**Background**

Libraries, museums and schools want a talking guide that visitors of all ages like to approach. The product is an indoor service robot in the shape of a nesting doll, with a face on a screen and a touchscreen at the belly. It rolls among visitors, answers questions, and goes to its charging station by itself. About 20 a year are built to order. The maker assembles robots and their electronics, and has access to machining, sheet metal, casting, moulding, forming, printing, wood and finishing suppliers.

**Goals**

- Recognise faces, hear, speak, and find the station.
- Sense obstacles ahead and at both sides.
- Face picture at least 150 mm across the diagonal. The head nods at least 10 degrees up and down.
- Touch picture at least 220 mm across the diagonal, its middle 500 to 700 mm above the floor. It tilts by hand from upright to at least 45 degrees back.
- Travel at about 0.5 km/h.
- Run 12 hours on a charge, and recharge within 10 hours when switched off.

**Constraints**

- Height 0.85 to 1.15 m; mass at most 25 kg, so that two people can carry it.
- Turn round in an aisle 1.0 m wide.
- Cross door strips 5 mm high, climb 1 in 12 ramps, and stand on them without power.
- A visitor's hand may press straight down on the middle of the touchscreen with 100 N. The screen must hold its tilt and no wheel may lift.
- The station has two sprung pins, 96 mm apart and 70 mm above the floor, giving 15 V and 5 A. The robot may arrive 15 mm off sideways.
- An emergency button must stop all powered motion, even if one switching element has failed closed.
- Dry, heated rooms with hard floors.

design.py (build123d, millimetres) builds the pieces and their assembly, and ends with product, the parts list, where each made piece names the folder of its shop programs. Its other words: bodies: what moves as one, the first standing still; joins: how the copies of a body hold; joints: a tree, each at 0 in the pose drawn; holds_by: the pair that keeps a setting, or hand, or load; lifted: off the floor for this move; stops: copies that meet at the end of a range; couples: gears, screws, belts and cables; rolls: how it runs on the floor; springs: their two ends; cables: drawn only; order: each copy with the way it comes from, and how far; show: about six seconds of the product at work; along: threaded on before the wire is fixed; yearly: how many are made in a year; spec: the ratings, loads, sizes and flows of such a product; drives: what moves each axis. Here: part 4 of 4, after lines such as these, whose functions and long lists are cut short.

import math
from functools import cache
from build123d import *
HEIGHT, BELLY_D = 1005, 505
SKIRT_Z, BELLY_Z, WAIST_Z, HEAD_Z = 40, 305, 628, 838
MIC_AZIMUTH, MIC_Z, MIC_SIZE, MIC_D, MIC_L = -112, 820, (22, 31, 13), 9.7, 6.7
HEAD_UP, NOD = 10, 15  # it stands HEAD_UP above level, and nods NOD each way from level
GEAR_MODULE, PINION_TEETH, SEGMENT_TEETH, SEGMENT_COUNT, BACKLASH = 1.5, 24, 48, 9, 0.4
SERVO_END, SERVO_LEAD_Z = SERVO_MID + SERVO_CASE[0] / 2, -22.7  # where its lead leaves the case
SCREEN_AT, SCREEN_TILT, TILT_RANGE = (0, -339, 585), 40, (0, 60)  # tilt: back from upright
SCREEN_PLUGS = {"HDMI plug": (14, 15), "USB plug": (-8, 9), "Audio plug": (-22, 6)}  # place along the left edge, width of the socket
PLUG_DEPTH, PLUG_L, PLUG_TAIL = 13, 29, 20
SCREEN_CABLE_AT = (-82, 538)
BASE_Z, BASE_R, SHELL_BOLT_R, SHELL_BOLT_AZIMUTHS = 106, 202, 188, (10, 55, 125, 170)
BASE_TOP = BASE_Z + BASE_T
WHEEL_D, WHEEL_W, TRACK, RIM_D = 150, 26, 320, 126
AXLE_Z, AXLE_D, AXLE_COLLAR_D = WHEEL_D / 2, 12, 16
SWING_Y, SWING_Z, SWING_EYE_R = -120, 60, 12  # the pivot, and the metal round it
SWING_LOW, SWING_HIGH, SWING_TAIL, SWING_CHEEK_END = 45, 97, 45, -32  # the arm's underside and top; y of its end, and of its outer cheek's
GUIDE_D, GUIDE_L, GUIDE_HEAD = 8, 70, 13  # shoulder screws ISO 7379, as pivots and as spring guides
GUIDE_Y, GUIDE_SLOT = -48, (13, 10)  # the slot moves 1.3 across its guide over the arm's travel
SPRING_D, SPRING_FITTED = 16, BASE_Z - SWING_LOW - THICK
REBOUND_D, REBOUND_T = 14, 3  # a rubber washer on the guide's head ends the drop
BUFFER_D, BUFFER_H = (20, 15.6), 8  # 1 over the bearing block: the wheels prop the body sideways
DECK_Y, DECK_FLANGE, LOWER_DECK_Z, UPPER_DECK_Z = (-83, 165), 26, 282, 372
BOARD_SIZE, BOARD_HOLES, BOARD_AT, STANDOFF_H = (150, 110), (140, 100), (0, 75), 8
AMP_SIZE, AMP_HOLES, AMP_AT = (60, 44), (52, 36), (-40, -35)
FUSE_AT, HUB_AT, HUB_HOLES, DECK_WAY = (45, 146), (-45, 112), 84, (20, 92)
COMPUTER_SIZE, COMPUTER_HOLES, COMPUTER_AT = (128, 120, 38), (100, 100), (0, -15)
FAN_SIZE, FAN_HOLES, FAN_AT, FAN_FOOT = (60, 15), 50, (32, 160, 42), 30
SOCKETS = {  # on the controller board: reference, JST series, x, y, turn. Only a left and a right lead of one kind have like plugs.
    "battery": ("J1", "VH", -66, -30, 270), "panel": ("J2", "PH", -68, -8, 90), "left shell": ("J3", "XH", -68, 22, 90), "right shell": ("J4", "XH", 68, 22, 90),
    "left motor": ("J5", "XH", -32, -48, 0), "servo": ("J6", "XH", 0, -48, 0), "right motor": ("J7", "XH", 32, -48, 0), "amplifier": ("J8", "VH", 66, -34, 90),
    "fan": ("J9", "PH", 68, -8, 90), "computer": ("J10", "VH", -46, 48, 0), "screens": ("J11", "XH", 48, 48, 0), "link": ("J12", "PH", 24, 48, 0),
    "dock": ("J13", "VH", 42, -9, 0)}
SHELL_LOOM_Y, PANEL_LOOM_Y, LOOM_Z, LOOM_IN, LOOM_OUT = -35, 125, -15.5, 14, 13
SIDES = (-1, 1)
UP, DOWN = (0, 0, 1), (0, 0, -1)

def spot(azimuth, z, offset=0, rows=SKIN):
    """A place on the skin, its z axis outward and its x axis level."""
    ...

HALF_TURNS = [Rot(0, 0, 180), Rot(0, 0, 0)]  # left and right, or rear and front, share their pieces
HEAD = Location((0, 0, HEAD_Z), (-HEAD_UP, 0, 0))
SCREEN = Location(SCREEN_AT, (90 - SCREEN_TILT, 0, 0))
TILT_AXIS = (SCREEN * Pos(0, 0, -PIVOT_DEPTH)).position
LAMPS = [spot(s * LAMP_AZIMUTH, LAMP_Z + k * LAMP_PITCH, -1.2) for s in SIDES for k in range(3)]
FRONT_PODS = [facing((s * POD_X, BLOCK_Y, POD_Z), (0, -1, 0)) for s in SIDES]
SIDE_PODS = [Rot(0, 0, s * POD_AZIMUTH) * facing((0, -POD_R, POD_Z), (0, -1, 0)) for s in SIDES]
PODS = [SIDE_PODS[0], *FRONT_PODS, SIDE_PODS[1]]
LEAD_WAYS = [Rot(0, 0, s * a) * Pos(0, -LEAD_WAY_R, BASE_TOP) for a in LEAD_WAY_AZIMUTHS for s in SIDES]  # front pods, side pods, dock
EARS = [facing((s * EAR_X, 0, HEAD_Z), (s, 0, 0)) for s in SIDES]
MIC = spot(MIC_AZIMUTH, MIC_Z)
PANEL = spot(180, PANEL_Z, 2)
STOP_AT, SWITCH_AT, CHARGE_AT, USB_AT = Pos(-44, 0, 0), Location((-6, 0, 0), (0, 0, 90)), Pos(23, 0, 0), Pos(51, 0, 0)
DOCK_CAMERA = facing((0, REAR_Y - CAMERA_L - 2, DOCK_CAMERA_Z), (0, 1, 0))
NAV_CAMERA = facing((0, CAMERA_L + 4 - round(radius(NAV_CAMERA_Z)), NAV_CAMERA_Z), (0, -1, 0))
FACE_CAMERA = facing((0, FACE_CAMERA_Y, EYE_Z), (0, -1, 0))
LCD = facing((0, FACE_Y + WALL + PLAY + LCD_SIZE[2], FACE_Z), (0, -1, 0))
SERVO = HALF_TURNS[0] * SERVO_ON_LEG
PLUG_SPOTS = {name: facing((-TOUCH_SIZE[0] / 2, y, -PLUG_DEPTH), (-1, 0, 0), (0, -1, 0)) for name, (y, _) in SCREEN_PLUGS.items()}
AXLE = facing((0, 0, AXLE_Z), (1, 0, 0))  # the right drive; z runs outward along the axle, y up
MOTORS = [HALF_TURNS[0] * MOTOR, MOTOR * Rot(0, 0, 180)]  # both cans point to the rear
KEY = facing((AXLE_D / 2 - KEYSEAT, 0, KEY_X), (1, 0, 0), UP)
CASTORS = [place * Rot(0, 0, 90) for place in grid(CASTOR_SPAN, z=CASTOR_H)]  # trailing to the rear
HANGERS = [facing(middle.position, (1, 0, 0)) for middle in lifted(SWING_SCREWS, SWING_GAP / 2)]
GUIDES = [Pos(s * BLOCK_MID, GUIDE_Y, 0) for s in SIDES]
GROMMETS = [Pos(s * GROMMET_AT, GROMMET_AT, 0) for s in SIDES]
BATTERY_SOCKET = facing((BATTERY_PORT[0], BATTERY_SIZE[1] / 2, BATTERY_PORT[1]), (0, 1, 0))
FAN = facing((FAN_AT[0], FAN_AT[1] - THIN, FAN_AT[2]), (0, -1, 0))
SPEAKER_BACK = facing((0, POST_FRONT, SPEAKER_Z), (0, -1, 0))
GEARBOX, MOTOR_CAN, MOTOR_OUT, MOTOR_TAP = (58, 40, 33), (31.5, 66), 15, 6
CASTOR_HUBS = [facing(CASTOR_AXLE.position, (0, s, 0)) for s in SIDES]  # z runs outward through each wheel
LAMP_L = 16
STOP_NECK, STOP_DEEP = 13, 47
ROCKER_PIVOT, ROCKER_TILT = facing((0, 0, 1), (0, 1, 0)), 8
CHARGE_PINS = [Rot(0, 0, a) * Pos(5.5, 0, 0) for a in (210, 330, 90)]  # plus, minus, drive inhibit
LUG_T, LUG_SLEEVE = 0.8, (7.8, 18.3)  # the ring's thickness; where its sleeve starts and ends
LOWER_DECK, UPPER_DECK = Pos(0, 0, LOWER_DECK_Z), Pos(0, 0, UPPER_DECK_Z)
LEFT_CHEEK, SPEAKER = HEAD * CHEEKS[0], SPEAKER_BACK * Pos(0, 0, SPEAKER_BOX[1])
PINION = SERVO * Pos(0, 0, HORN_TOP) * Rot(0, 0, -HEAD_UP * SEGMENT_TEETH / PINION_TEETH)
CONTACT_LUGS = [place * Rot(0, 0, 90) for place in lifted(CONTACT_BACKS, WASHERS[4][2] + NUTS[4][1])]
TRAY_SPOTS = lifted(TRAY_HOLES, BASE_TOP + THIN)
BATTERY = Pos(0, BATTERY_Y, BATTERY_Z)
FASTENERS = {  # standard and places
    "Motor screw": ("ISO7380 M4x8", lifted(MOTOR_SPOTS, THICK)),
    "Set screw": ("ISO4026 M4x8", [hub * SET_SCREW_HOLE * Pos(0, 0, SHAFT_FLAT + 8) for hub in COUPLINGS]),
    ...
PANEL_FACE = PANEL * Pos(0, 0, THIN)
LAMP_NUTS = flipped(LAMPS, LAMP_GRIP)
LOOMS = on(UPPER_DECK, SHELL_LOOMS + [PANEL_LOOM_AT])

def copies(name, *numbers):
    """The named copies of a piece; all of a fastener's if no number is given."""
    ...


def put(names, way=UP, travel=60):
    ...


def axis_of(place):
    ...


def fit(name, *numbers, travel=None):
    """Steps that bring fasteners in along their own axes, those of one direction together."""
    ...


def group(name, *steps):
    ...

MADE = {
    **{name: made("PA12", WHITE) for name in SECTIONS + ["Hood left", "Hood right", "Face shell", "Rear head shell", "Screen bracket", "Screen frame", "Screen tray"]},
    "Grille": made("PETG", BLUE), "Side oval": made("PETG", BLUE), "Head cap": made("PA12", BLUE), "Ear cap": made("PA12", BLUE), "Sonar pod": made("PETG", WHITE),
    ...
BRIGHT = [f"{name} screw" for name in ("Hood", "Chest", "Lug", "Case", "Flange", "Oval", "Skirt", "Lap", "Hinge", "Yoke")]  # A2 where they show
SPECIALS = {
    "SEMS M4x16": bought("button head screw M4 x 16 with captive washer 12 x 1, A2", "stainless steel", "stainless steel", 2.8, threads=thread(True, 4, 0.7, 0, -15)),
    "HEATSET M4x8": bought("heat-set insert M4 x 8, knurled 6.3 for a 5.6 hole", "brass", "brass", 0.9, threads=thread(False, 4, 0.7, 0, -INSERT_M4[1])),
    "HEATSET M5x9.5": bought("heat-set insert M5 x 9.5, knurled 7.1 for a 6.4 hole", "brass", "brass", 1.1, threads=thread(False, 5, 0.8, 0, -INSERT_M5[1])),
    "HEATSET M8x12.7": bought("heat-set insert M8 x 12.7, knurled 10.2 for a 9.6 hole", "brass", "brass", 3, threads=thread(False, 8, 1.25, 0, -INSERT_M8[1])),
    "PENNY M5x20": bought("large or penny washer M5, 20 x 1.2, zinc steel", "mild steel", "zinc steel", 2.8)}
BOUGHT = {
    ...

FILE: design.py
    **{name: SPECIALS.get(standard) or {"bought": standard, **({"material": "stainless steel", "finish": "stainless steel"} if name in BRIGHT else {})}
       for name, (standard, _) in FASTENERS.items()}}

LEFT, OUT_RIGHT, FORE, AFT = (-1, 0, 0), (1, 0, 0), (0, -1, 0), (0, 1, 0)
OUTWARD = {1: LEFT, 2: OUT_RIGHT}  # by copy number
INWARD = {1: OUT_RIGHT, 2: LEFT}
DRIVE_ARMS = {1: "Drive arm left-1", 2: "Drive arm right-1"}
BODY_HALVES = {depth: [f"{tier} {depth} {side}-1" for tier in ("Skirt", "Belly") for side in ("left", "right")] for depth in ("front", "rear")}


def host(place):
    """The body section in which a place lies."""
    x, y, z = place.position
    return f"{'Belly' if z > BELLY_Z else 'Skirt'} {'rear' if y > -1e-6 else 'front'} {'right' if x > 0 else 'left'}-1"


def numbers_in(name, depth):
    return [n for n, place in enumerate(FASTENERS[name][1], 1) if depth in host(place)]


def share(k, count):
    """The copy numbers of the k-th set of so many."""
    return range(count * (k - 1) + 1, count * k + 1)


def coupling(k):
    return [*copies("Coupling hub", *share(k, 2)), f"Coupling disc-{k}"]


def wheel_body(k):
    each = {1: ("Axle", "Axle spacer", "Key", "Wheel hub", "Motor shaft", "Wheel", "Tyre", "Large washer", "Wheel spring washer", "Wheel screw"),
            2: ("Axle bearing inner", "Set screw"), 3: ("Wheel insert", "Hub screw")}
    return coupling(k) + [copy for count, names in each.items() for name in names for copy in copies(name, *share(k, count))]


def arm_body(k):
    each = {1: ("Bearing block", "Bearing cover", "Wheel motor"), 2: ("Axle bearing outer", "Cover screw"), 4: ("Block screw", "Motor screw")}
    return [DRIVE_ARMS[k], f"Guide screw-{k + 2}", f"Guide nut-{k + 2}"] + [copy for count, names in each.items() for name in names for copy in copies(name, *share(k, count))]


def drive_steps(k):
    out, (a, b) = OUTWARD[k], share(k, 2)
    return [group(f"wheel {k}", put(f"Wheel-{k}"), *fit("Wheel insert", *share(k, 3)), put(f"Tyre-{k}", INWARD[k], 30), put(f"Wheel hub-{k}", INWARD[k], 35),
                  *fit("Hub screw", *share(k, 3))),
            group(f"axle {k}", put(f"Bearing block-{k}"), put([f"Axle bearing inner-{a}", f"Axle bearing outer-{a}"], out, 35), put(f"Axle-{k}", INWARD[k], 80),
                  put(f"Axle spacer-{k}", out, 70), put([f"Axle bearing inner-{b}", f"Axle bearing outer-{b}"], out, 55), put(f"Bearing cover-{k}", out, 45),
                  *fit("Cover screw", a, b), put(f"Key-{k}", axis_of(HALF_TURNS[k - 1] * AXLE * KEY), 10), put(f"@wheel {k}", out, 45), put(f"Large washer-{k}", out, 10),
                  *fit("Wheel spring washer", k), *fit("Wheel screw", k), put(coupling(k), INWARD[k], 15)),
            group(f"hanger {k}", put(f"Pivot hanger-{k}"), *fit("Hanger insert", *share(k, 4)), put(f"Bush-{a}", LEFT, 12), put(f"Bush-{b}", OUT_RIGHT, 12)),
            group(f"drive {k}", put(DRIVE_ARMS[k]), put([f"Wheel motor-{k}", f"Motor shaft-{k}"], INWARD[k], 40), *fit("Motor screw", *share(k, 4)), put(f"@axle {k}", out, 75),
                  *fit("Block screw", *share(k, 4)), *fit("Set screw", a, b), put(f"@hanger {k}", UP, 50), put(f"Guide screw-{k + 2}", out, 90), *fit("Guide nut", k + 2),
                  put(f"Drive spring-{k}", UP, 30)),
            put(f"@drive {k}", DOWN, 60), *fit("Hanger screw", *share(k, 4)),
            group(f"guide {k}", put(f"Guide screw-{k}"), put(f"Rebound washer-{k}", UP, 85)), put(f"@guide {k}", DOWN, 90), *fit("Guide nut", k)]


def castor_steps(k):
    return [group(f"castor {k}", put(f"Castor riser-{k}"), *fit("Riser insert", *share(k, 3)), *fit("Castor insert", k),
                  put([f"Castor {part}-{k}" for part in ("stem", "hood", "left wheel", "right wheel")], DOWN, 20)), put(f"@castor {k}", DOWN)]


def shell_steps(depth):
    """A half of the body is bonded from four sections and gets its inserts."""
    skirt_left, skirt_right, belly_left, belly_right = BODY_HALVES[depth]
    inserts = [step for name in ("Shell insert", "Oval insert", "Hood insert") for step in fit(name, *numbers_in(name, depth))]
    return [group(f"{depth} belly", put(belly_left), put(belly_right, OUT_RIGHT, 20)), put(skirt_left), put(skirt_right, OUT_RIGHT, 20), put(f"@{depth} belly", UP, 20), *inserts]


def along(name, places, travel):
    return [put(f"{name}-{n}", axis_of(place), travel) for n, place in enumerate(places, 1)]


GREEN_LAMPS, YELLOW_LAMPS = LAMPS[0::3] + LAMPS[2::3], LAMPS[1::3]
FACE_WAY, GLASS_WAY, PANEL_WAY = axis_of(HEAD * LCD), axis_of(SCREEN), axis_of(PANEL)
ORDER = [
    put("Base plate-1"), *fit("Tray nut"), put(copies("Post", 1, 2, 3, 4)), *fit("Post screw", 1, 2, 3, 4), put(copies("Grommet", 1, 2), UP, 12), put(copies("Buffer", 1, 2), DOWN, 10),
    *drive_steps(1), *drive_steps(2), *[step for k in (1, 2, 3, 4) for step in castor_steps(k)], *fit("Riser screw"),
    *[group(f"keeper {k}", put(f"Battery keeper-{k}"), put(copies("Foam pad", *share(k, 2)), way, 30)) for k, way in ((1, AFT), (2, FORE))],
    group("battery tray", put("Battery tray-1"), *fit("Keeper nut"), put("@keeper 1", UP, 20), *fit("Keeper screw", 1, 2)), put("@battery tray", UP, 560), *fit("Tray screw"),
    group("lower deck", put("Lower deck-1"), put(copies("Standoff"), DOWN, 15), put(["Controller board-1", "Amplifier-1", "Fuse holder-1"], UP, 30), *fit("Board screw"),
          *fit("Unit screw", 1, 2), *fit("Unit nut", 1, 2)),
    put("@lower deck", UP, 400), *fit("Deck washer", 1, 2, 3, 4), *fit("Deck screw", 1, 2, 3, 4), *fit("Deck nut", 1, 2, 3, 4, travel=20),
    group("upper deck", put("Upper deck-1"), put("Deck grommet-1", UP, 12), put(["Computer-1", "USB hub-1", "Fan bracket-1"], UP, 30), *fit("Computer screw"), *fit("Unit screw", 3, 4, 5, 6),
          *fit("Unit nut", 3, 4, 5, 6), put("Fan-1", UP, 70), *fit("Fan screw"), *fit("Fan nut")),
    put("@upper deck", UP, 310), *fit("Deck washer", 5, 6, 7, 8), *fit("Deck screw", 5, 6, 7, 8), *fit("Deck nut", 5, 6, 7, 8, travel=20),
    *along("Shell loom socket", LOOMS[:2], 20), put("Panel loom socket-1", LEFT, 20),
    group("speaker", put("Speaker box-1"), put("Loudspeaker-1", FORE), *fit("Speaker screw"), put("Camera-2", FORE, 20), *fit("Camera screw", 3, 4)),
    *fit("Speaker box washer", 1, 2), *fit("Speaker box screw"), put("@speaker", FORE), *fit("Speaker box washer", 3, 4), *fit("Speaker box nut"),
    group("tie bar", put("Tie bar-1"), *fit("Tie nut")), *fit("Arm washer"), *fit("Arm screw"),
    put("@tie bar", FORE), put("Screen arm-1", LEFT), put("Screen arm-2", OUT_RIGHT), *fit("Arm nut", travel=20),
    group("neck", put("Neck plate-1"), put("Neck grommet-1", UP, 12), put(copies("Yoke leg", 1, 2)), *fit("Leg screw"), *fit("Leg nut"),
          *[put(f"Bearing housing-{k}", INWARD[k], 30) for k in (1, 2)], *fit("Housing screw"), *fit("Housing nut"),
          *[put([f"Head bearing inner-{k}", f"Head bearing outer-{k}"], OUTWARD[k], 25) for k in (1, 2)],
          put(["Servo case-1", "Servo output-1"], LEFT, 40), *fit("Servo washer"), *fit("Servo screw"), *fit("Servo nut"), put("Pinion-1", LEFT, 20), *fit("Pinion screw")),
    put("@neck"), *fit("Post screw", 5, 6, 7, 8),
    group("left cheek", put("Head cheek-1"), *fit("Cap nut", 1, 2), put("Head pivot-1", OUT_RIGHT, 10), *fit("Pivot screw", 1), put("Gear segment-1", OUT_RIGHT, 30), *fit("Segment screw")),
    group("right cheek", put("Head cheek-2"), *fit("Cap nut", 3, 4), put("Head pivot-2", LEFT, 10), *fit("Pivot screw", 2)),
    group("face", put("Face shell-1"), put("Camera-1", -FACE_WAY, 90), *fit("Camera screw", 1, 2), put(["Face panel-1", "Face driver-1"], -FACE_WAY, 90), *fit("Display screw"),
          put("Camera window-1", FACE_WAY, 30)),
    put("@left cheek", LEFT, 35), put("@right cheek", OUT_RIGHT, 35), put("@face", FACE_WAY, 160), put("Rear head shell-1", -FACE_WAY, 160), *fit("Cheek screw"),
    *[put(f"Head cap-{k}", OUTWARD[k], 20) for k in (1, 2)], *fit("Cap screw"),
    group("front half", *shell_steps("front"), *fit("Flange insert"), *along("Green lamp", GREEN_LAMPS, 22), *along("Yellow lamp", YELLOW_LAMPS, 22),
          *along("Lamp nut", LAMP_NUTS, 12),
          *along("Sonar", PODS, 15), *along("Sonar pod", PODS, 20), *fit("Pod screw")),
    group("rear panel", put("Rear panel-1"), put(["Stop button-1", "Stop button head-1"], PANEL_WAY, 55), put(["Main switch-1", "Main switch rocker-1"], PANEL_WAY, 35),
          put(["Charging socket-1", "USB socket-1"], PANEL_WAY, 35),
          put(["Stop button nut-1", "Charging socket nut-1", "USB socket nut-1"], -PANEL_WAY, 50), put("Stop button contacts-1", -PANEL_WAY, 20)),
    *[group(f"contact {k}", put(f"Dock contact-{k}"), put(f"Contact stud-{k}", AFT, 24)) for k in (1, 2)],
    group("rear half", *shell_steps("rear"), *fit("Seam insert"), put("Camera-3", FORE, 30), *fit("Camera screw", 5, 6), put("@rear panel", PANEL_WAY, 55), *fit("Panel screw"),
          *[put(f"@contact {k}", AFT, 25) for k in (1, 2)], *fit("Contact washer", travel=15), *fit("Contact nut", travel=15),
          *[put([f"Ring terminal-{k}", f"Terminal sleeve-{k}"], FORE, 15) for k in (1, 2)], *fit("Terminal nut")),
    put("@rear half", AFT, 300), put("@front half", FORE, 330), *fit("Shell screw"), *fit("Skirt screw", travel=100), *fit("Lap screw", travel=30), *fit("Tie screw", travel=90),
    *along("Shell loom plug", LOOMS[:2], 15), {"put": ["Panel loom plug-1"], "path": [(-35, 0, 0), (0, -60, 0), (-160, 0, 0)]},
    group("left hood", put("Hood left-1"), put("Microphone-1", -axis_of(MIC), 25)), put("@left hood", LEFT, 200), put("Hood right-1", OUT_RIGHT, 200),
    *fit("Chest nut", travel=70), *fit("Chest screw", travel=90), *fit("Lug nut", travel=15), *fit("Lug screw", travel=30), *fit("Hood screw"),
    *along("Ear cap", EARS, 15), *fit("Ear screw"),
    put("Screen bracket-1", FORE, 200), *fit("Flange screw"),
    group("screen back", put("Screen tray-1"), *fit("Case insert"), *fit("Hinge insert"), put(copies("Foam pad", 5, 6, 7, 8), GLASS_WAY, 20)),
    group("yoke", put("Screen yoke-1"), *fit("Yoke nut")),
    group("screen", put("Screen frame-1"), put(["Touch monitor-1", "Touch panel-1"], -GLASS_WAY, 40), put("@screen back", -GLASS_WAY, 40), *fit("Case screw"),
          *[put([f"Hinge fixed leaf-{k}", f"Hinge moving leaf-{k}"], -GLASS_WAY, 20) for k in (1, 2)], *fit("Hinge screw", 1, 2, 3, 4),
          put("@yoke", AFT, 40), *fit("Hinge screw", 5, 6, 7, 8), *fit("Yoke screw")),
    put("@screen", UP, 40), put([f"{name}-1" for name in SCREEN_PLUGS], LEFT, 20),
    put("Battery-1", AFT, 260), put("@keeper 2", AFT, 80), *fit("Keeper screw", 3, 4), put("Battery plug-1", AFT, 15),
    put("Grille-1", AFT), put("Grille-2", FORE), put("Side oval-1", LEFT), put("Side oval-2", OUT_RIGHT), *fit("Oval screw")]


def cable(d, colour, *points):
    """A lead through points of the frame, or (body, point); it runs on through each toward the next."""
    bodies, spots = zip(*[(p[0], Vector(p[1])) if len(p) == 2 else ("frame", Vector(p)) for p in map(tuple, points)])
    legs = [(b - a).normalized() for a, b in zip(spots, spots[1:])]
    ways = [legs[0], *[(a + b).normalized() for a, b in zip(legs, legs[1:])], legs[-1]]
    return {"d": d, "finish": f"{colour} rubber", "through": [[body, [round(v, 2) for v in p], [round(v, 3) for v in way]] for body, p, way in zip(bodies, spots, ways)]}


def twin(d, apart, *points):
    """A red and a black lead side by side."""
    return [cable(d, colour, *[Vector(p) + Vector(apart).normalized() * (s * 0.55 * d) for p in points]) for s, colour in zip(SIDES, ("red", "black"))]


def at(place, x=0, y=0, z=0):
    return (place * Pos(x, y, z)).position


def plug(name, rise=12, dx=0, dy=0):
    """The last two points of a lead that ends in a socket of the controller board."""
    x, y = SOCKETS[name][2:4]
    return [(BOARD_AT[0] + x + dx, BOARD_AT[1] + y + dy, LOWER_DECK_Z + STANDOFF_H + 8 + h) for h in (rise, 0)]


def hub_port(n):
    return [(HUB_AT[0], HUB_AT[1] + 10 * (n - 4), UPPER_DECK_Z + 18 + h) for h in (25, 0)]


def computer_port(x):
    return [(x, COMPUTER_AT[1] + COMPUTER_SIZE[1] / 2 + reach, UPPER_DECK_Z + 16) for reach in (12, 0)]


def through(place, dx=0, dy=0):
    """Up through a grommet of the base plate or a way in the shell's ledge."""
    return [(place.position.X + dx, place.position.Y + dy, z) for z in (BASE_Z - 2, BASE_TOP + 14)]


def loom(k, side, dx=0, dy=0):
    """The last two points of a lead that ends in a loom's plug (side 1) or in its socket (-1)."""
    end = LOOM_OUT if side > 0 else -LOOM_IN
    return [at(LOOMS[k], dx, dy, z) for z in (end + side * 12, end)]


def panel_lead(d, colour, dx, dy, *points):
    """From a terminal of the rear panel to the panel loom's plug."""
    return cable(d, colour, *points, (-90 + dy, 140 + dx, 485), (-128 + dy, 130 + dx, 400), *loom(2, 1, dx, dy))


def screen_lead(d, colour, name, lane, *points):
    """From a plug of the belly screen, with a slack loop, through the bracket and the shell."""
    x, z = SCREEN_CABLE_AT[0] + 5 * lane, SCREEN_CABLE_AT[1] - 4 * lane
    return cable(d, colour, *[("screen", at(SCREEN * PLUG_SPOTS[name], 0, -reach, PLUG_L - 5)) for reach in (PLUG_TAIL, PLUG_TAIL + 14)],
                 (-135, -285, 503 - 5 * lane), (-100, -256, 503 - 5 * lane), (x, -225, z - 4), (x, -165, z), (x + 4, -75, z), *points)


MINUS, PLUS = [[at(BATTERY * BATTERY_SOCKET, s * 3.6, 0, z) for z in (14, 26)] for s in SIDES]
FUSE_OUT, FUSE_IN = [[(FUSE_AT[0] + s * x, FUSE_AT[1], LOWER_DECK_Z + 8) for x in (34, 22)] for s in SIDES]
SWITCH_TABS = [[at(PANEL_FACE * SWITCH_AT, s * 5, 0, z) for z in (-26, -38)] for s in SIDES]
CHARGE_CUPS = [[at(PANEL_FACE * CHARGE_AT * pin, z=z) for z in (-16, -30)] for pin in CHARGE_PINS]
CONTACT_LEADS = [[at(lug, x, 0, 2) for x in (11.8, LUG_SLEEVE[1] + 5)] for lug in CONTACT_LUGS]
AMP_ENDS = [[(AMP_AT[0] + s * 22, AMP_AT[1] + y, LOWER_DECK_Z + STANDOFF_H + 11 + h) for h in (12, 0)] for s, y in ((1, 6), (1, -6), (-1, 0))]
# Rails. 12.8 V (10 to 14.6), 10 A at most: battery (30 Ah, BMS) > XT60 plug > 10 A fuse > panel loom > main switch > J1. The charging socket
#   (14.6 V, 7 A) feeds the fused side of the switch and returns to minus; the charger's plug ties its third pin to minus.
#   The dock (15 V, 5 A) feeds the same fused side: two contact pads > panel loom > J13 > Schottky diode D10 > J13 > fuse holder. The Nano senses it,
#   and the drives stay on, so that the robot can leave.
#   12.8 V behind F3, 3 A: computer 1.3 A (J10); behind F2, 2 A: amplifier 1.2 A (J8). Both take the whole range of the pack.
#   12.8 V behind F1, 0.5 A: six lamps 20 mA each, switched by the Nano (J3, J4), and the two stop loops (J2).
#   12.8 V drive rail, behind relay K1 and MOSFET Q5 in series: two DRV8871 bridges limited to 2.1 A (J5, J7), and an LM2596 at 6 V, 3 A for the
#   head's servo (J6). Q5 turns on after K1 has closed, and charges the rail's capacitors with about 1 A.
#   K1's coil runs through the stop button's first NC contact and through Q4, which the charger's third pin turns off (J2); the second NC contact
#   holds Q5 on. Either cuts all three drives, and the worm gears hold the wheels. The Nano reads the second contact and K1's output, and so finds a weld.
#   5 V, 3 A from a second LM2596: Arduino Nano, both Hall encoders (J5, J7), four sonars that are fired in turn (J3, J4), fan (J9), USB hub (J11).
#   The hub feeds both displays and links the three cameras, the touch panel, the rear socket and the Nano's USB-to-TTL lead (J12) to the computer.
#   The computer takes the microphone and gives video by HDMI; the belly screen passes its sound on to the amplifier.
# The shell's leads stay with the shell: they part at three loom plugs behind the side ovals, and at the hub.
# Ties hold the leads to the posts and to the neck plate's slots. Ties, most lugs and the small plugs are not drawn
CABLES = [
    cable(3, "red", *PLUS, (60, 220, 268), (86, 178, 291), *FUSE_IN),
    cable(3, "red", *FUSE_OUT[::-1], (-25, 140, 330), *loom(2, -1, -8, 2.5)),
    panel_lead(3, "red", -8, 2.5, *SWITCH_TABS[0]), panel_lead(3, "red", -4, 2.5, *SWITCH_TABS[1]),
    cable(3, "red", *loom(2, -1, -4, 2.5)[::-1], (-52, 105, 350), (-58, 62, 332), *plug("battery", 16, dy=2)),
    cable(3, "black", *MINUS, (25, 216, 272), (-15, 172, 305), (-42, 105, 328), *plug("battery", 22, dy=-2)),
    cable(2.5, "green", *MINUS, (62, 220, 224), (82, 207, 200), (84, 165, 140), at(TRAY_SPOTS[3], 4, 0, 1)),  # ties the frame to minus
    cable(2.5, "red", *CHARGE_CUPS[0], at(PANEL_FACE, 6, -6, -48), *SWITCH_TABS[0][::-1]),
    panel_lead(2.5, "black", 0, 2.5, *CHARGE_CUPS[1]), panel_lead(1.4, "yellow", 8, -2.5, *CHARGE_CUPS[2]),
    *[panel_lead(4, "grey", 4 * s - 2, -2.5, *[at(PANEL_FACE * STOP_AT, 5 * s, 0, z) for z in (-STOP_DEEP, -60)], (0, 130 + 5 * s, 510)) for s in SIDES],
    cable(2.5, "black", *loom(2, -1, 0, 2.5)[::-1], (-46, 108, 345), (-52, 60, 332), *plug("battery", 22, dy=-2)),
    cable(5, "grey", *loom(2, -1, 0, -2.5)[::-1], (-58, 106, 340), *plug("panel", 22)),
    cable(2.5, "red", *CONTACT_LEADS[0], *through(LEAD_WAYS[4], -2), (-90, 196, 165), (-128, 165, 270), (-134, 138, 338), *loom(2, 1, 4, 2.5)),
    cable(2.5, "black", *CONTACT_LEADS[1], (30, 205, 99), (-35, 207, 99), *through(LEAD_WAYS[4], 2, 1), (-87, 199, 165), (-127, 170, 270), (-136, 143, 338), *loom(2, 1, 8, 2.5)),
    *[cable(2.5, colour, *loom(2, -1, 6 + 2 * s, 2.5)[::-1], (-30, 125 + 3 * s, 344), (20, 78 + 3 * s, 336), *plug("dock", 18, 8 * s)) for s, colour in zip(SIDES, ("red", "black"))],
    cable(2.5, "red", *plug("dock", 16)[::-1], (25, 100, 326), (0, 135, 310), *FUSE_OUT),
    *[cable(5, "black", *[(f"{side} arm", at(motor, y, 0, -GEARBOX[2] / 2)) for y in (-106, -116)], (s * 85, 130, 78), *through(grommet), (s * 122, 95, 200),
            (s * 122, 25, 290), (s * 78, 12, 325), *plug(f"{side} motor", 16)) for s, side, motor, grommet in zip(SIDES, ("left", "right"), MOTORS, GROMMETS)],
    *[cable(5, "grey", *loom(k, -1)[::-1], (s * 56, 0, 352), (s * 62, 70, 335), *plug(name, 16)) for k, (s, name) in enumerate(zip(SIDES, ("left shell", "right shell")))],
    *[cable(3, "grey", at(pod, 0, -6, -8), (s * 68, -203, 65), (s * 63, -200, 78), *through(way), (s * 100, -180, 170), (s * 158, -125, 250),
            (s * 140, -55, 345), *loom(k, 1, 3, -1.5)) for k, (s, pod, way) in enumerate(zip(SIDES, FRONT_PODS, LEAD_WAYS))],

    *[cable(3, "grey", *[at(pod, 0, -6, z) for z in (-8, -22)], (s * 184, -56, 66), (s * 178, -90, 72), (s * 152, -138, 86), *through(way), (s * 162, -121, 250),
            (s * 143, -48, 342), *loom(k, 1, -3, -1.5)) for k, (s, pod, way) in enumerate(zip(SIDES, SIDE_PODS, LEAD_WAYS[2:]))],
    *[lead for k, (s, lamps) in enumerate(zip(SIDES, (LAMPS[:3], LAMPS[3:]))) for n, lamp in enumerate(lamps)
      for lead in twin(1.4, (s, 1, 0), *[at(lamp, z=z) for z in (-LAMP_L, -LAMP_L - 15)], (s * 138, -70, 348 + 8 * n), *loom(k, 1, 5 * (n - 1), 2))],
    cable(3, "brown", *[at(SERVO, SERVO_END + x, 0, SERVO_LEAD_Z - z) for x, z in ((0, 0), (8, 0), (20, 13), (6, 27))],
          (-14, 18, 720), (-10, 24, 640), (10, 80, 430), (12, 82, 360), *plug("servo", 18)),
    *twin(2, (1, -1, 0), *AMP_ENDS[0][::-1], (20, 0, 328), *plug("amplifier", 18)),
    *twin(2, (1, 0, 0), *AMP_ENDS[2][::-1], (-42, -58, 324), *[at(SPEAKER_BACK, -30, 0, z) for z in (-8, 14)], at(SPEAKER, -46, 0, -50), at(SPEAKER, -44, 0, -16)),
    *twin(1.4, (1, 2, 0), *[at(UPPER_DECK * FAN, -10, -12, z) for z in (FAN_SIZE[1], FAN_SIZE[1] + 12)], (30, 108, 385), (34, 100, 355), *plug("fan", 18)),
    cable(4, "black", *computer_port(18)[::-1], (16, 80, 380), (10, 100, 350), (-28, 118, 332), *plug("computer", 16)),
    cable(3.5, "black", (HUB_AT[0] + 16, 125, UPPER_DECK_Z + 9), (-15, 122, UPPER_DECK_Z + 10), (14, 108, 372), (28, 112, 345), *plug("screens", 18)),
    cable(3.5, "black", (HUB_AT[0] + 16, 85, UPPER_DECK_Z + 9), (-18, 82, UPPER_DECK_Z + 10), (-10, 68, UPPER_DECK_Z + 14), *computer_port(-10)),
    cable(3.5, "blue", *plug("link", 16)[::-1], (5, 165, 338), (-35, 192, 365), (-42, 185, 420), *hub_port(7)),
    cable(3.5, "black", *[at(DOCK_CAMERA, x, 0, -4) for x in (5, 25)], (48, 193, 85), *through(LEAD_WAYS[5]), (95, 195, 170), (132, 165, 260), (75, 190, 420),
          (0, 170, 468), *hub_port(6)),
    cable(3.5, "black", *[at(PANEL_FACE * USB_AT, z=z) for z in (-16, -32)], (-48, 140, 500), *hub_port(5)),
    cable(3.5, "black", *[at(NAV_CAMERA, z=z) for z in (-6, -30)], (-5, -95, 425), (-35, 45, 440), *hub_port(1)),
    *twin(1, (0, 1, 0), *[at(MIC, z=z) for z in (MIC_SIZE[2] - 2 - MIC_L, -6)], *[at(spot(MIC_AZIMUTH, z, -inside)) for z, inside in ((815, 10.3), (795, 13), (750, 12), (650, 25))],
          (-124, 48, 515), (-62, 62, 412), *computer_port(-56)),
    cable(4, "black", *[("head", at(HEAD * LCD, 40, 0, z)) for z in (-8, -30)], ("head", at(HEAD, 32, 15, -10)), (12, 6, 700), (10, 4, 640), (45, 70, 450), (48, 76, 405), *computer_port(48)),
    cable(3.5, "black", *[("head", at(HEAD * LCD, 20, 0, z)) for z in (-8, -30)], ("head", at(HEAD, 14, 15, -10)), (4, 4, 700), (3, 2, 640), (-35, 90, 470), *hub_port(3)),
    cable(3.5, "black", *[("head", at(HEAD * FACE_CAMERA, z=z)) for z in (-6, -25)], ("head", at(HEAD, -4, 15, 10)), (-4, 4, 700), (-4, 2, 640), (-38, 100, 480), *hub_port(4)),
    screen_lead(4, "black", "HDMI plug", -1, (-30, 60, 450), (-24, 76, 405), *computer_port(-24)),
    screen_lead(3.5, "red", "USB plug", 0, (-45, 70, 470), *hub_port(2)),
    screen_lead(3, "green", "Audio plug", 1, (15, 62, 460), (31, 80, 400), (30, 79, 356), (10, 10, 338), *AMP_ENDS[1])]

HEAD_AXIS = (0, 0, HEAD_Z)
SEAMS = [pair for a, b, c, d in BODY_HALVES.values() for pair in ((a, b), (c, d), (a, c), (b, d))]
SWING_RANGE = [round(math.degrees(math.atan(rise / reach)), 1) for rise, reach in (  # down onto the rebound washer, up onto the buffer
    (BASE_Z - GUIDE_L + REBOUND_T - SWING_LOW, GUIDE_Y + REBOUND_D / 2 - SWING_Y), (BASE_Z - BUFFER_H - SWING_HIGH, BUFFER_D[1] / 2 - SWING_Y))]
DRIVES = ((1, "left", -1), (2, "right", 1))  # copy number, name, side
CORNERS = [f"{side} {end}" for side in ("left", "right") for end in ("front", "rear")]
CASTOR_WHEELS = [(corner, f"{corner} castor {side} wheel", f"Castor {side} wheel-{k}", place * hub)  # corner, body, copy, place
                 for k, (corner, place) in enumerate(zip(CORNERS, CASTORS), 1) for side, hub in zip(("right", "left"), CASTOR_HUBS)]
LOOM_COPIES = (("Shell", 1), ("Shell", 2), ("Panel", 1))

product = {
    "name": "Frosya service robot",
    "yearly": 20,
    "pieces": {**{name: {"folder": name.lower().replace(" ", "_"), **piece} for name, piece in MADE.items()}, **BOUGHT},
    "bodies": {
        "frame": ["Base plate-1"], "left arm": arm_body(1), "right arm": arm_body(2), "left wheel": wheel_body(1), "right wheel": wheel_body(2),
        "head": ["Face shell-1", "Rear head shell-1", "Camera window-1", "Gear segment-1", "Face panel-1", "Face driver-1", "Camera-1", *copies("Camera screw", 1, 2),
                 *[c for name in ("Head cap", "Head cheek", "Head pivot", "Head bearing inner") for c in copies(name, 1, 2)],
                 *[c for name in ("Segment screw", "Pivot screw", "Cheek screw", "Cap nut", "Cap screw", "Display screw") for c in copies(name)]],
        "pinion": ["Pinion-1", "Servo output-1", *copies("Pinion screw")],
        "screen": ["Screen frame-1", "Screen tray-1", "Touch monitor-1", "Touch panel-1", *copies("Foam pad", 5, 6, 7, 8), *[f"{name}-1" for name in SCREEN_PLUGS],
                   *copies("Hinge moving leaf", 1, 2), *copies("Hinge screw", 1, 2, 3, 4), *[c for name in ("Case insert", "Case screw", "Hinge insert") for c in copies(name)]],
        **{f"{corner} hood": [f"Castor hood-{k}"] for k, corner in enumerate(CORNERS, 1)},
        **{name: [copy] for _, name, copy, _ in CASTOR_WHEELS},
        "stop head": ["Stop button head-1"], "rocker": ["Main switch rocker-1"]},
    "joins": [
        *[[a, b, "glue"] for a, b in SEAMS], *[[f"Tyre-{k}", f"Wheel-{k}", "glue"] for k in (1, 2)],
        ["Camera window-1", "Face shell-1", "glue"], ["Microphone-1", "Hood left-1", "glue"], *[[f"Buffer-{k}", "Base plate-1", "glue"] for k in (1, 2)],
        *[[f"Foam pad-{n}", f"Battery keeper-{(n + 1) // 2}" if n < 5 else "Screen tray-1", "glue"] for n in range(1, 9)],
        *[[copy, host(place), "press"] for name in ("Shell insert", "Oval insert", "Flange insert", "Hood insert") for copy, place in zip(copies(name), FASTENERS[name][1])],
        *[[copy, host(place).replace("front", "rear"), "press"] for copy, place in zip(copies("Seam insert"), FASTENERS["Seam insert"][1])],
        *[[copy, into, "press"] for name, into in (("Standoff", "Lower deck-1"), ("Tie nut", "Tie bar-1"), ("Tray nut", "Base plate-1"),
                                                   ("Keeper nut", "Battery tray-1"), ("Yoke nut", "Screen yoke-1"),
                                                   ("Case insert", "Screen tray-1"), ("Hinge insert", "Screen tray-1")) for copy in copies(name)],
        *[[copy, f"Castor riser-{k}", "press"] for k in (1, 2, 3, 4) for copy in copies("Castor insert", k) + copies("Riser insert", *share(k, 3))],
        *[[copy, f"{into}-{k}", "press"] for name, count, into in (("Cap nut", 2, "Head cheek"), ("Wheel insert", 3, "Wheel"), ("Hanger insert", 4, "Pivot hanger"),
                                                                  ("Bush", 2, "Pivot hanger"), ("Contact stud", 1, "Dock contact"))
          for k in (1, 2) for copy in copies(name, *share(k, count))],
        *[[f"{name}-1", "Touch monitor-1", "press"] for name in SCREEN_PLUGS],
        ["Battery plug-1", "Battery-1", "press"], *[[f"{name} loom plug-{k}", f"{name} loom socket-{k}", "press"] for name, k in LOOM_COPIES],
        *[[f"{name} loom socket-{k}", "Upper deck-1", "snap"] for name, k in LOOM_COPIES],
        *[[f"Head bearing outer-{k}", f"Bearing housing-{k}", "press"] for k in (1, 2)],
        ["Main switch-1", "Rear panel-1", "snap"], *[[f"Grommet-{n}", "Base plate-1", "snap"] for n in (1, 2)],
        ["Deck grommet-1", "Upper deck-1", "snap"], ["Neck grommet-1", "Neck plate-1", "snap"]],
    "joints": [
        # In use a ramp or sill moves the arms; on a level floor they move only with the robot lifted
        *[{"name": f"{side} suspension", "type": "hinge", "on": "frame", "moves": f"{side} arm", "at": at(HANGERS[k - 1]), "axis": OUT_RIGHT, "range": SWING_RANGE, "lifted": True}
          for k, side, _ in DRIVES],
        *[{"name": f"{side} wheel", "type": "hinge", "on": f"{side} arm", "moves": f"{side} wheel", "at": [s * TRACK / 2, 0, AXLE_Z], "axis": OUT_RIGHT} for _, side, s in DRIVES],
        {"name": "nod", "type": "hinge", "on": "frame", "moves": "head", "at": HEAD_AXIS, "axis": OUT_RIGHT, "range": [HEAD_UP - NOD, HEAD_UP + NOD]},
        {"name": "servo", "type": "hinge", "on": "frame", "moves": "pinion", "at": at(PINION), "axis": OUT_RIGHT},
        {"name": "screen tilt", "type": "hinge", "on": "frame", "moves": "screen", "at": TILT_AXIS, "axis": LEFT, "range": [tilt - SCREEN_TILT for tilt in TILT_RANGE],
         "holds_by": ["Hinge moving leaf-1", "Hinge fixed leaf-1"]},
        *[{"name": f"{corner} swivel", "type": "hinge", "on": "frame", "moves": f"{corner} hood", "at": at(place), "axis": UP} for corner, place in zip(CORNERS, CASTORS)],
        *[{"name": name, "type": "hinge", "on": f"{corner} hood", "moves": name, "at": at(hub), "axis": OUT_RIGHT} for corner, name, _, hub in CASTOR_WHEELS],
        {"name": "stop button", "type": "slide", "on": "frame", "moves": "stop head", "at": at(PANEL_FACE * STOP_AT), "axis": -PANEL_WAY, "range": [0, 5],
         "holds_by": ["Stop button head-1", "Stop button-1"]},
        {"name": "main switch", "type": "hinge", "on": "frame", "moves": "rocker", "at": at(PANEL_FACE * SWITCH_AT * ROCKER_PIVOT),
         "axis": axis_of(PANEL_FACE * SWITCH_AT * ROCKER_PIVOT), "range": [0, 2 * ROCKER_TILT], "holds_by": ["Main switch rocker-1", "Main switch-1"]}],
    "stops": [*[{"joint": "screen tilt", "at": tilt - SCREEN_TILT, "between": ["Screen tray-1", stop]} for tilt, stop in zip(TILT_RANGE, ("Screen arm-1", "Screen yoke-1"))],
              *[{"joint": f"{side} suspension", "at": angle, "between": pair} for k, side, _ in DRIVES
                for angle, pair in zip(SWING_RANGE, ([DRIVE_ARMS[k], f"Rebound washer-{k}"], [f"Bearing block-{k}", f"Buffer-{k}"]))],
              {"joint": "stop button", "at": 5, "between": ["Stop button head-1", "Stop button-1"]}],
    "couples": [{"follows": "servo", "drive": "nod", "ratio": -SEGMENT_TEETH / PINION_TEETH, "between": ["Pinion-1", "Gear segment-1"]}],
    "springs": [{"copy": f"Drive spring-{k}", "from": [f"{side} arm", at(guide, z=BASE_Z - SPRING_FITTED)], "to": ["frame", at(guide, z=BASE_Z)]}
                for (k, side, _), guide in zip(DRIVES, GUIDES)],
    "drives": [*[{"joint": f"{side} wheel", "by": [f"Wheel motor-{k}", f"Motor shaft-{k}"], "rated": 1.8, "peak": 3.5, "speed": 108} for k, side, _ in DRIVES],
               {"joint": "nod", "by": ["Servo case-1", "Servo output-1"], "rated": 1.2, "peak": 3.6, "speed": 60}],
    "rolls": {"along": FORE, "wheels": [["left wheel", "Tyre-1"], ["right wheel", "Tyre-2"], *[[name, copy] for _, name, copy, _ in CASTOR_WHEELS]]},
    "cables": CABLES,
    "order": ORDER,
    "show": [{"move": {"roll": 300}, "seconds": 2.2}, {"light": True, "seconds": 0.4}, {"move": {"nod": HEAD_UP + NOD}, "seconds": 0.8},
             {"move": {"nod": HEAD_UP - NOD, "screen tilt": -30}, "seconds": 1}, {"move": {"nod": 0, "screen tilt": 15}, "seconds": 1},
             {"move": {"roll": 0, "screen tilt": 0}, "seconds": 2.2}],
    "spec": {"size": [None, None, HEIGHT], "grams": 20000, "volts": 12.8, "run_hours": 12,
             "loads": [{"on": "Screen frame-1", "newtons": 100, "way": DOWN},  # a visitor's hand
                       {"joint": "right wheel", "newton_metres": 3.5}, {"joint": "nod", "newton_metres": 3.6}]},  # the drives at stall
}
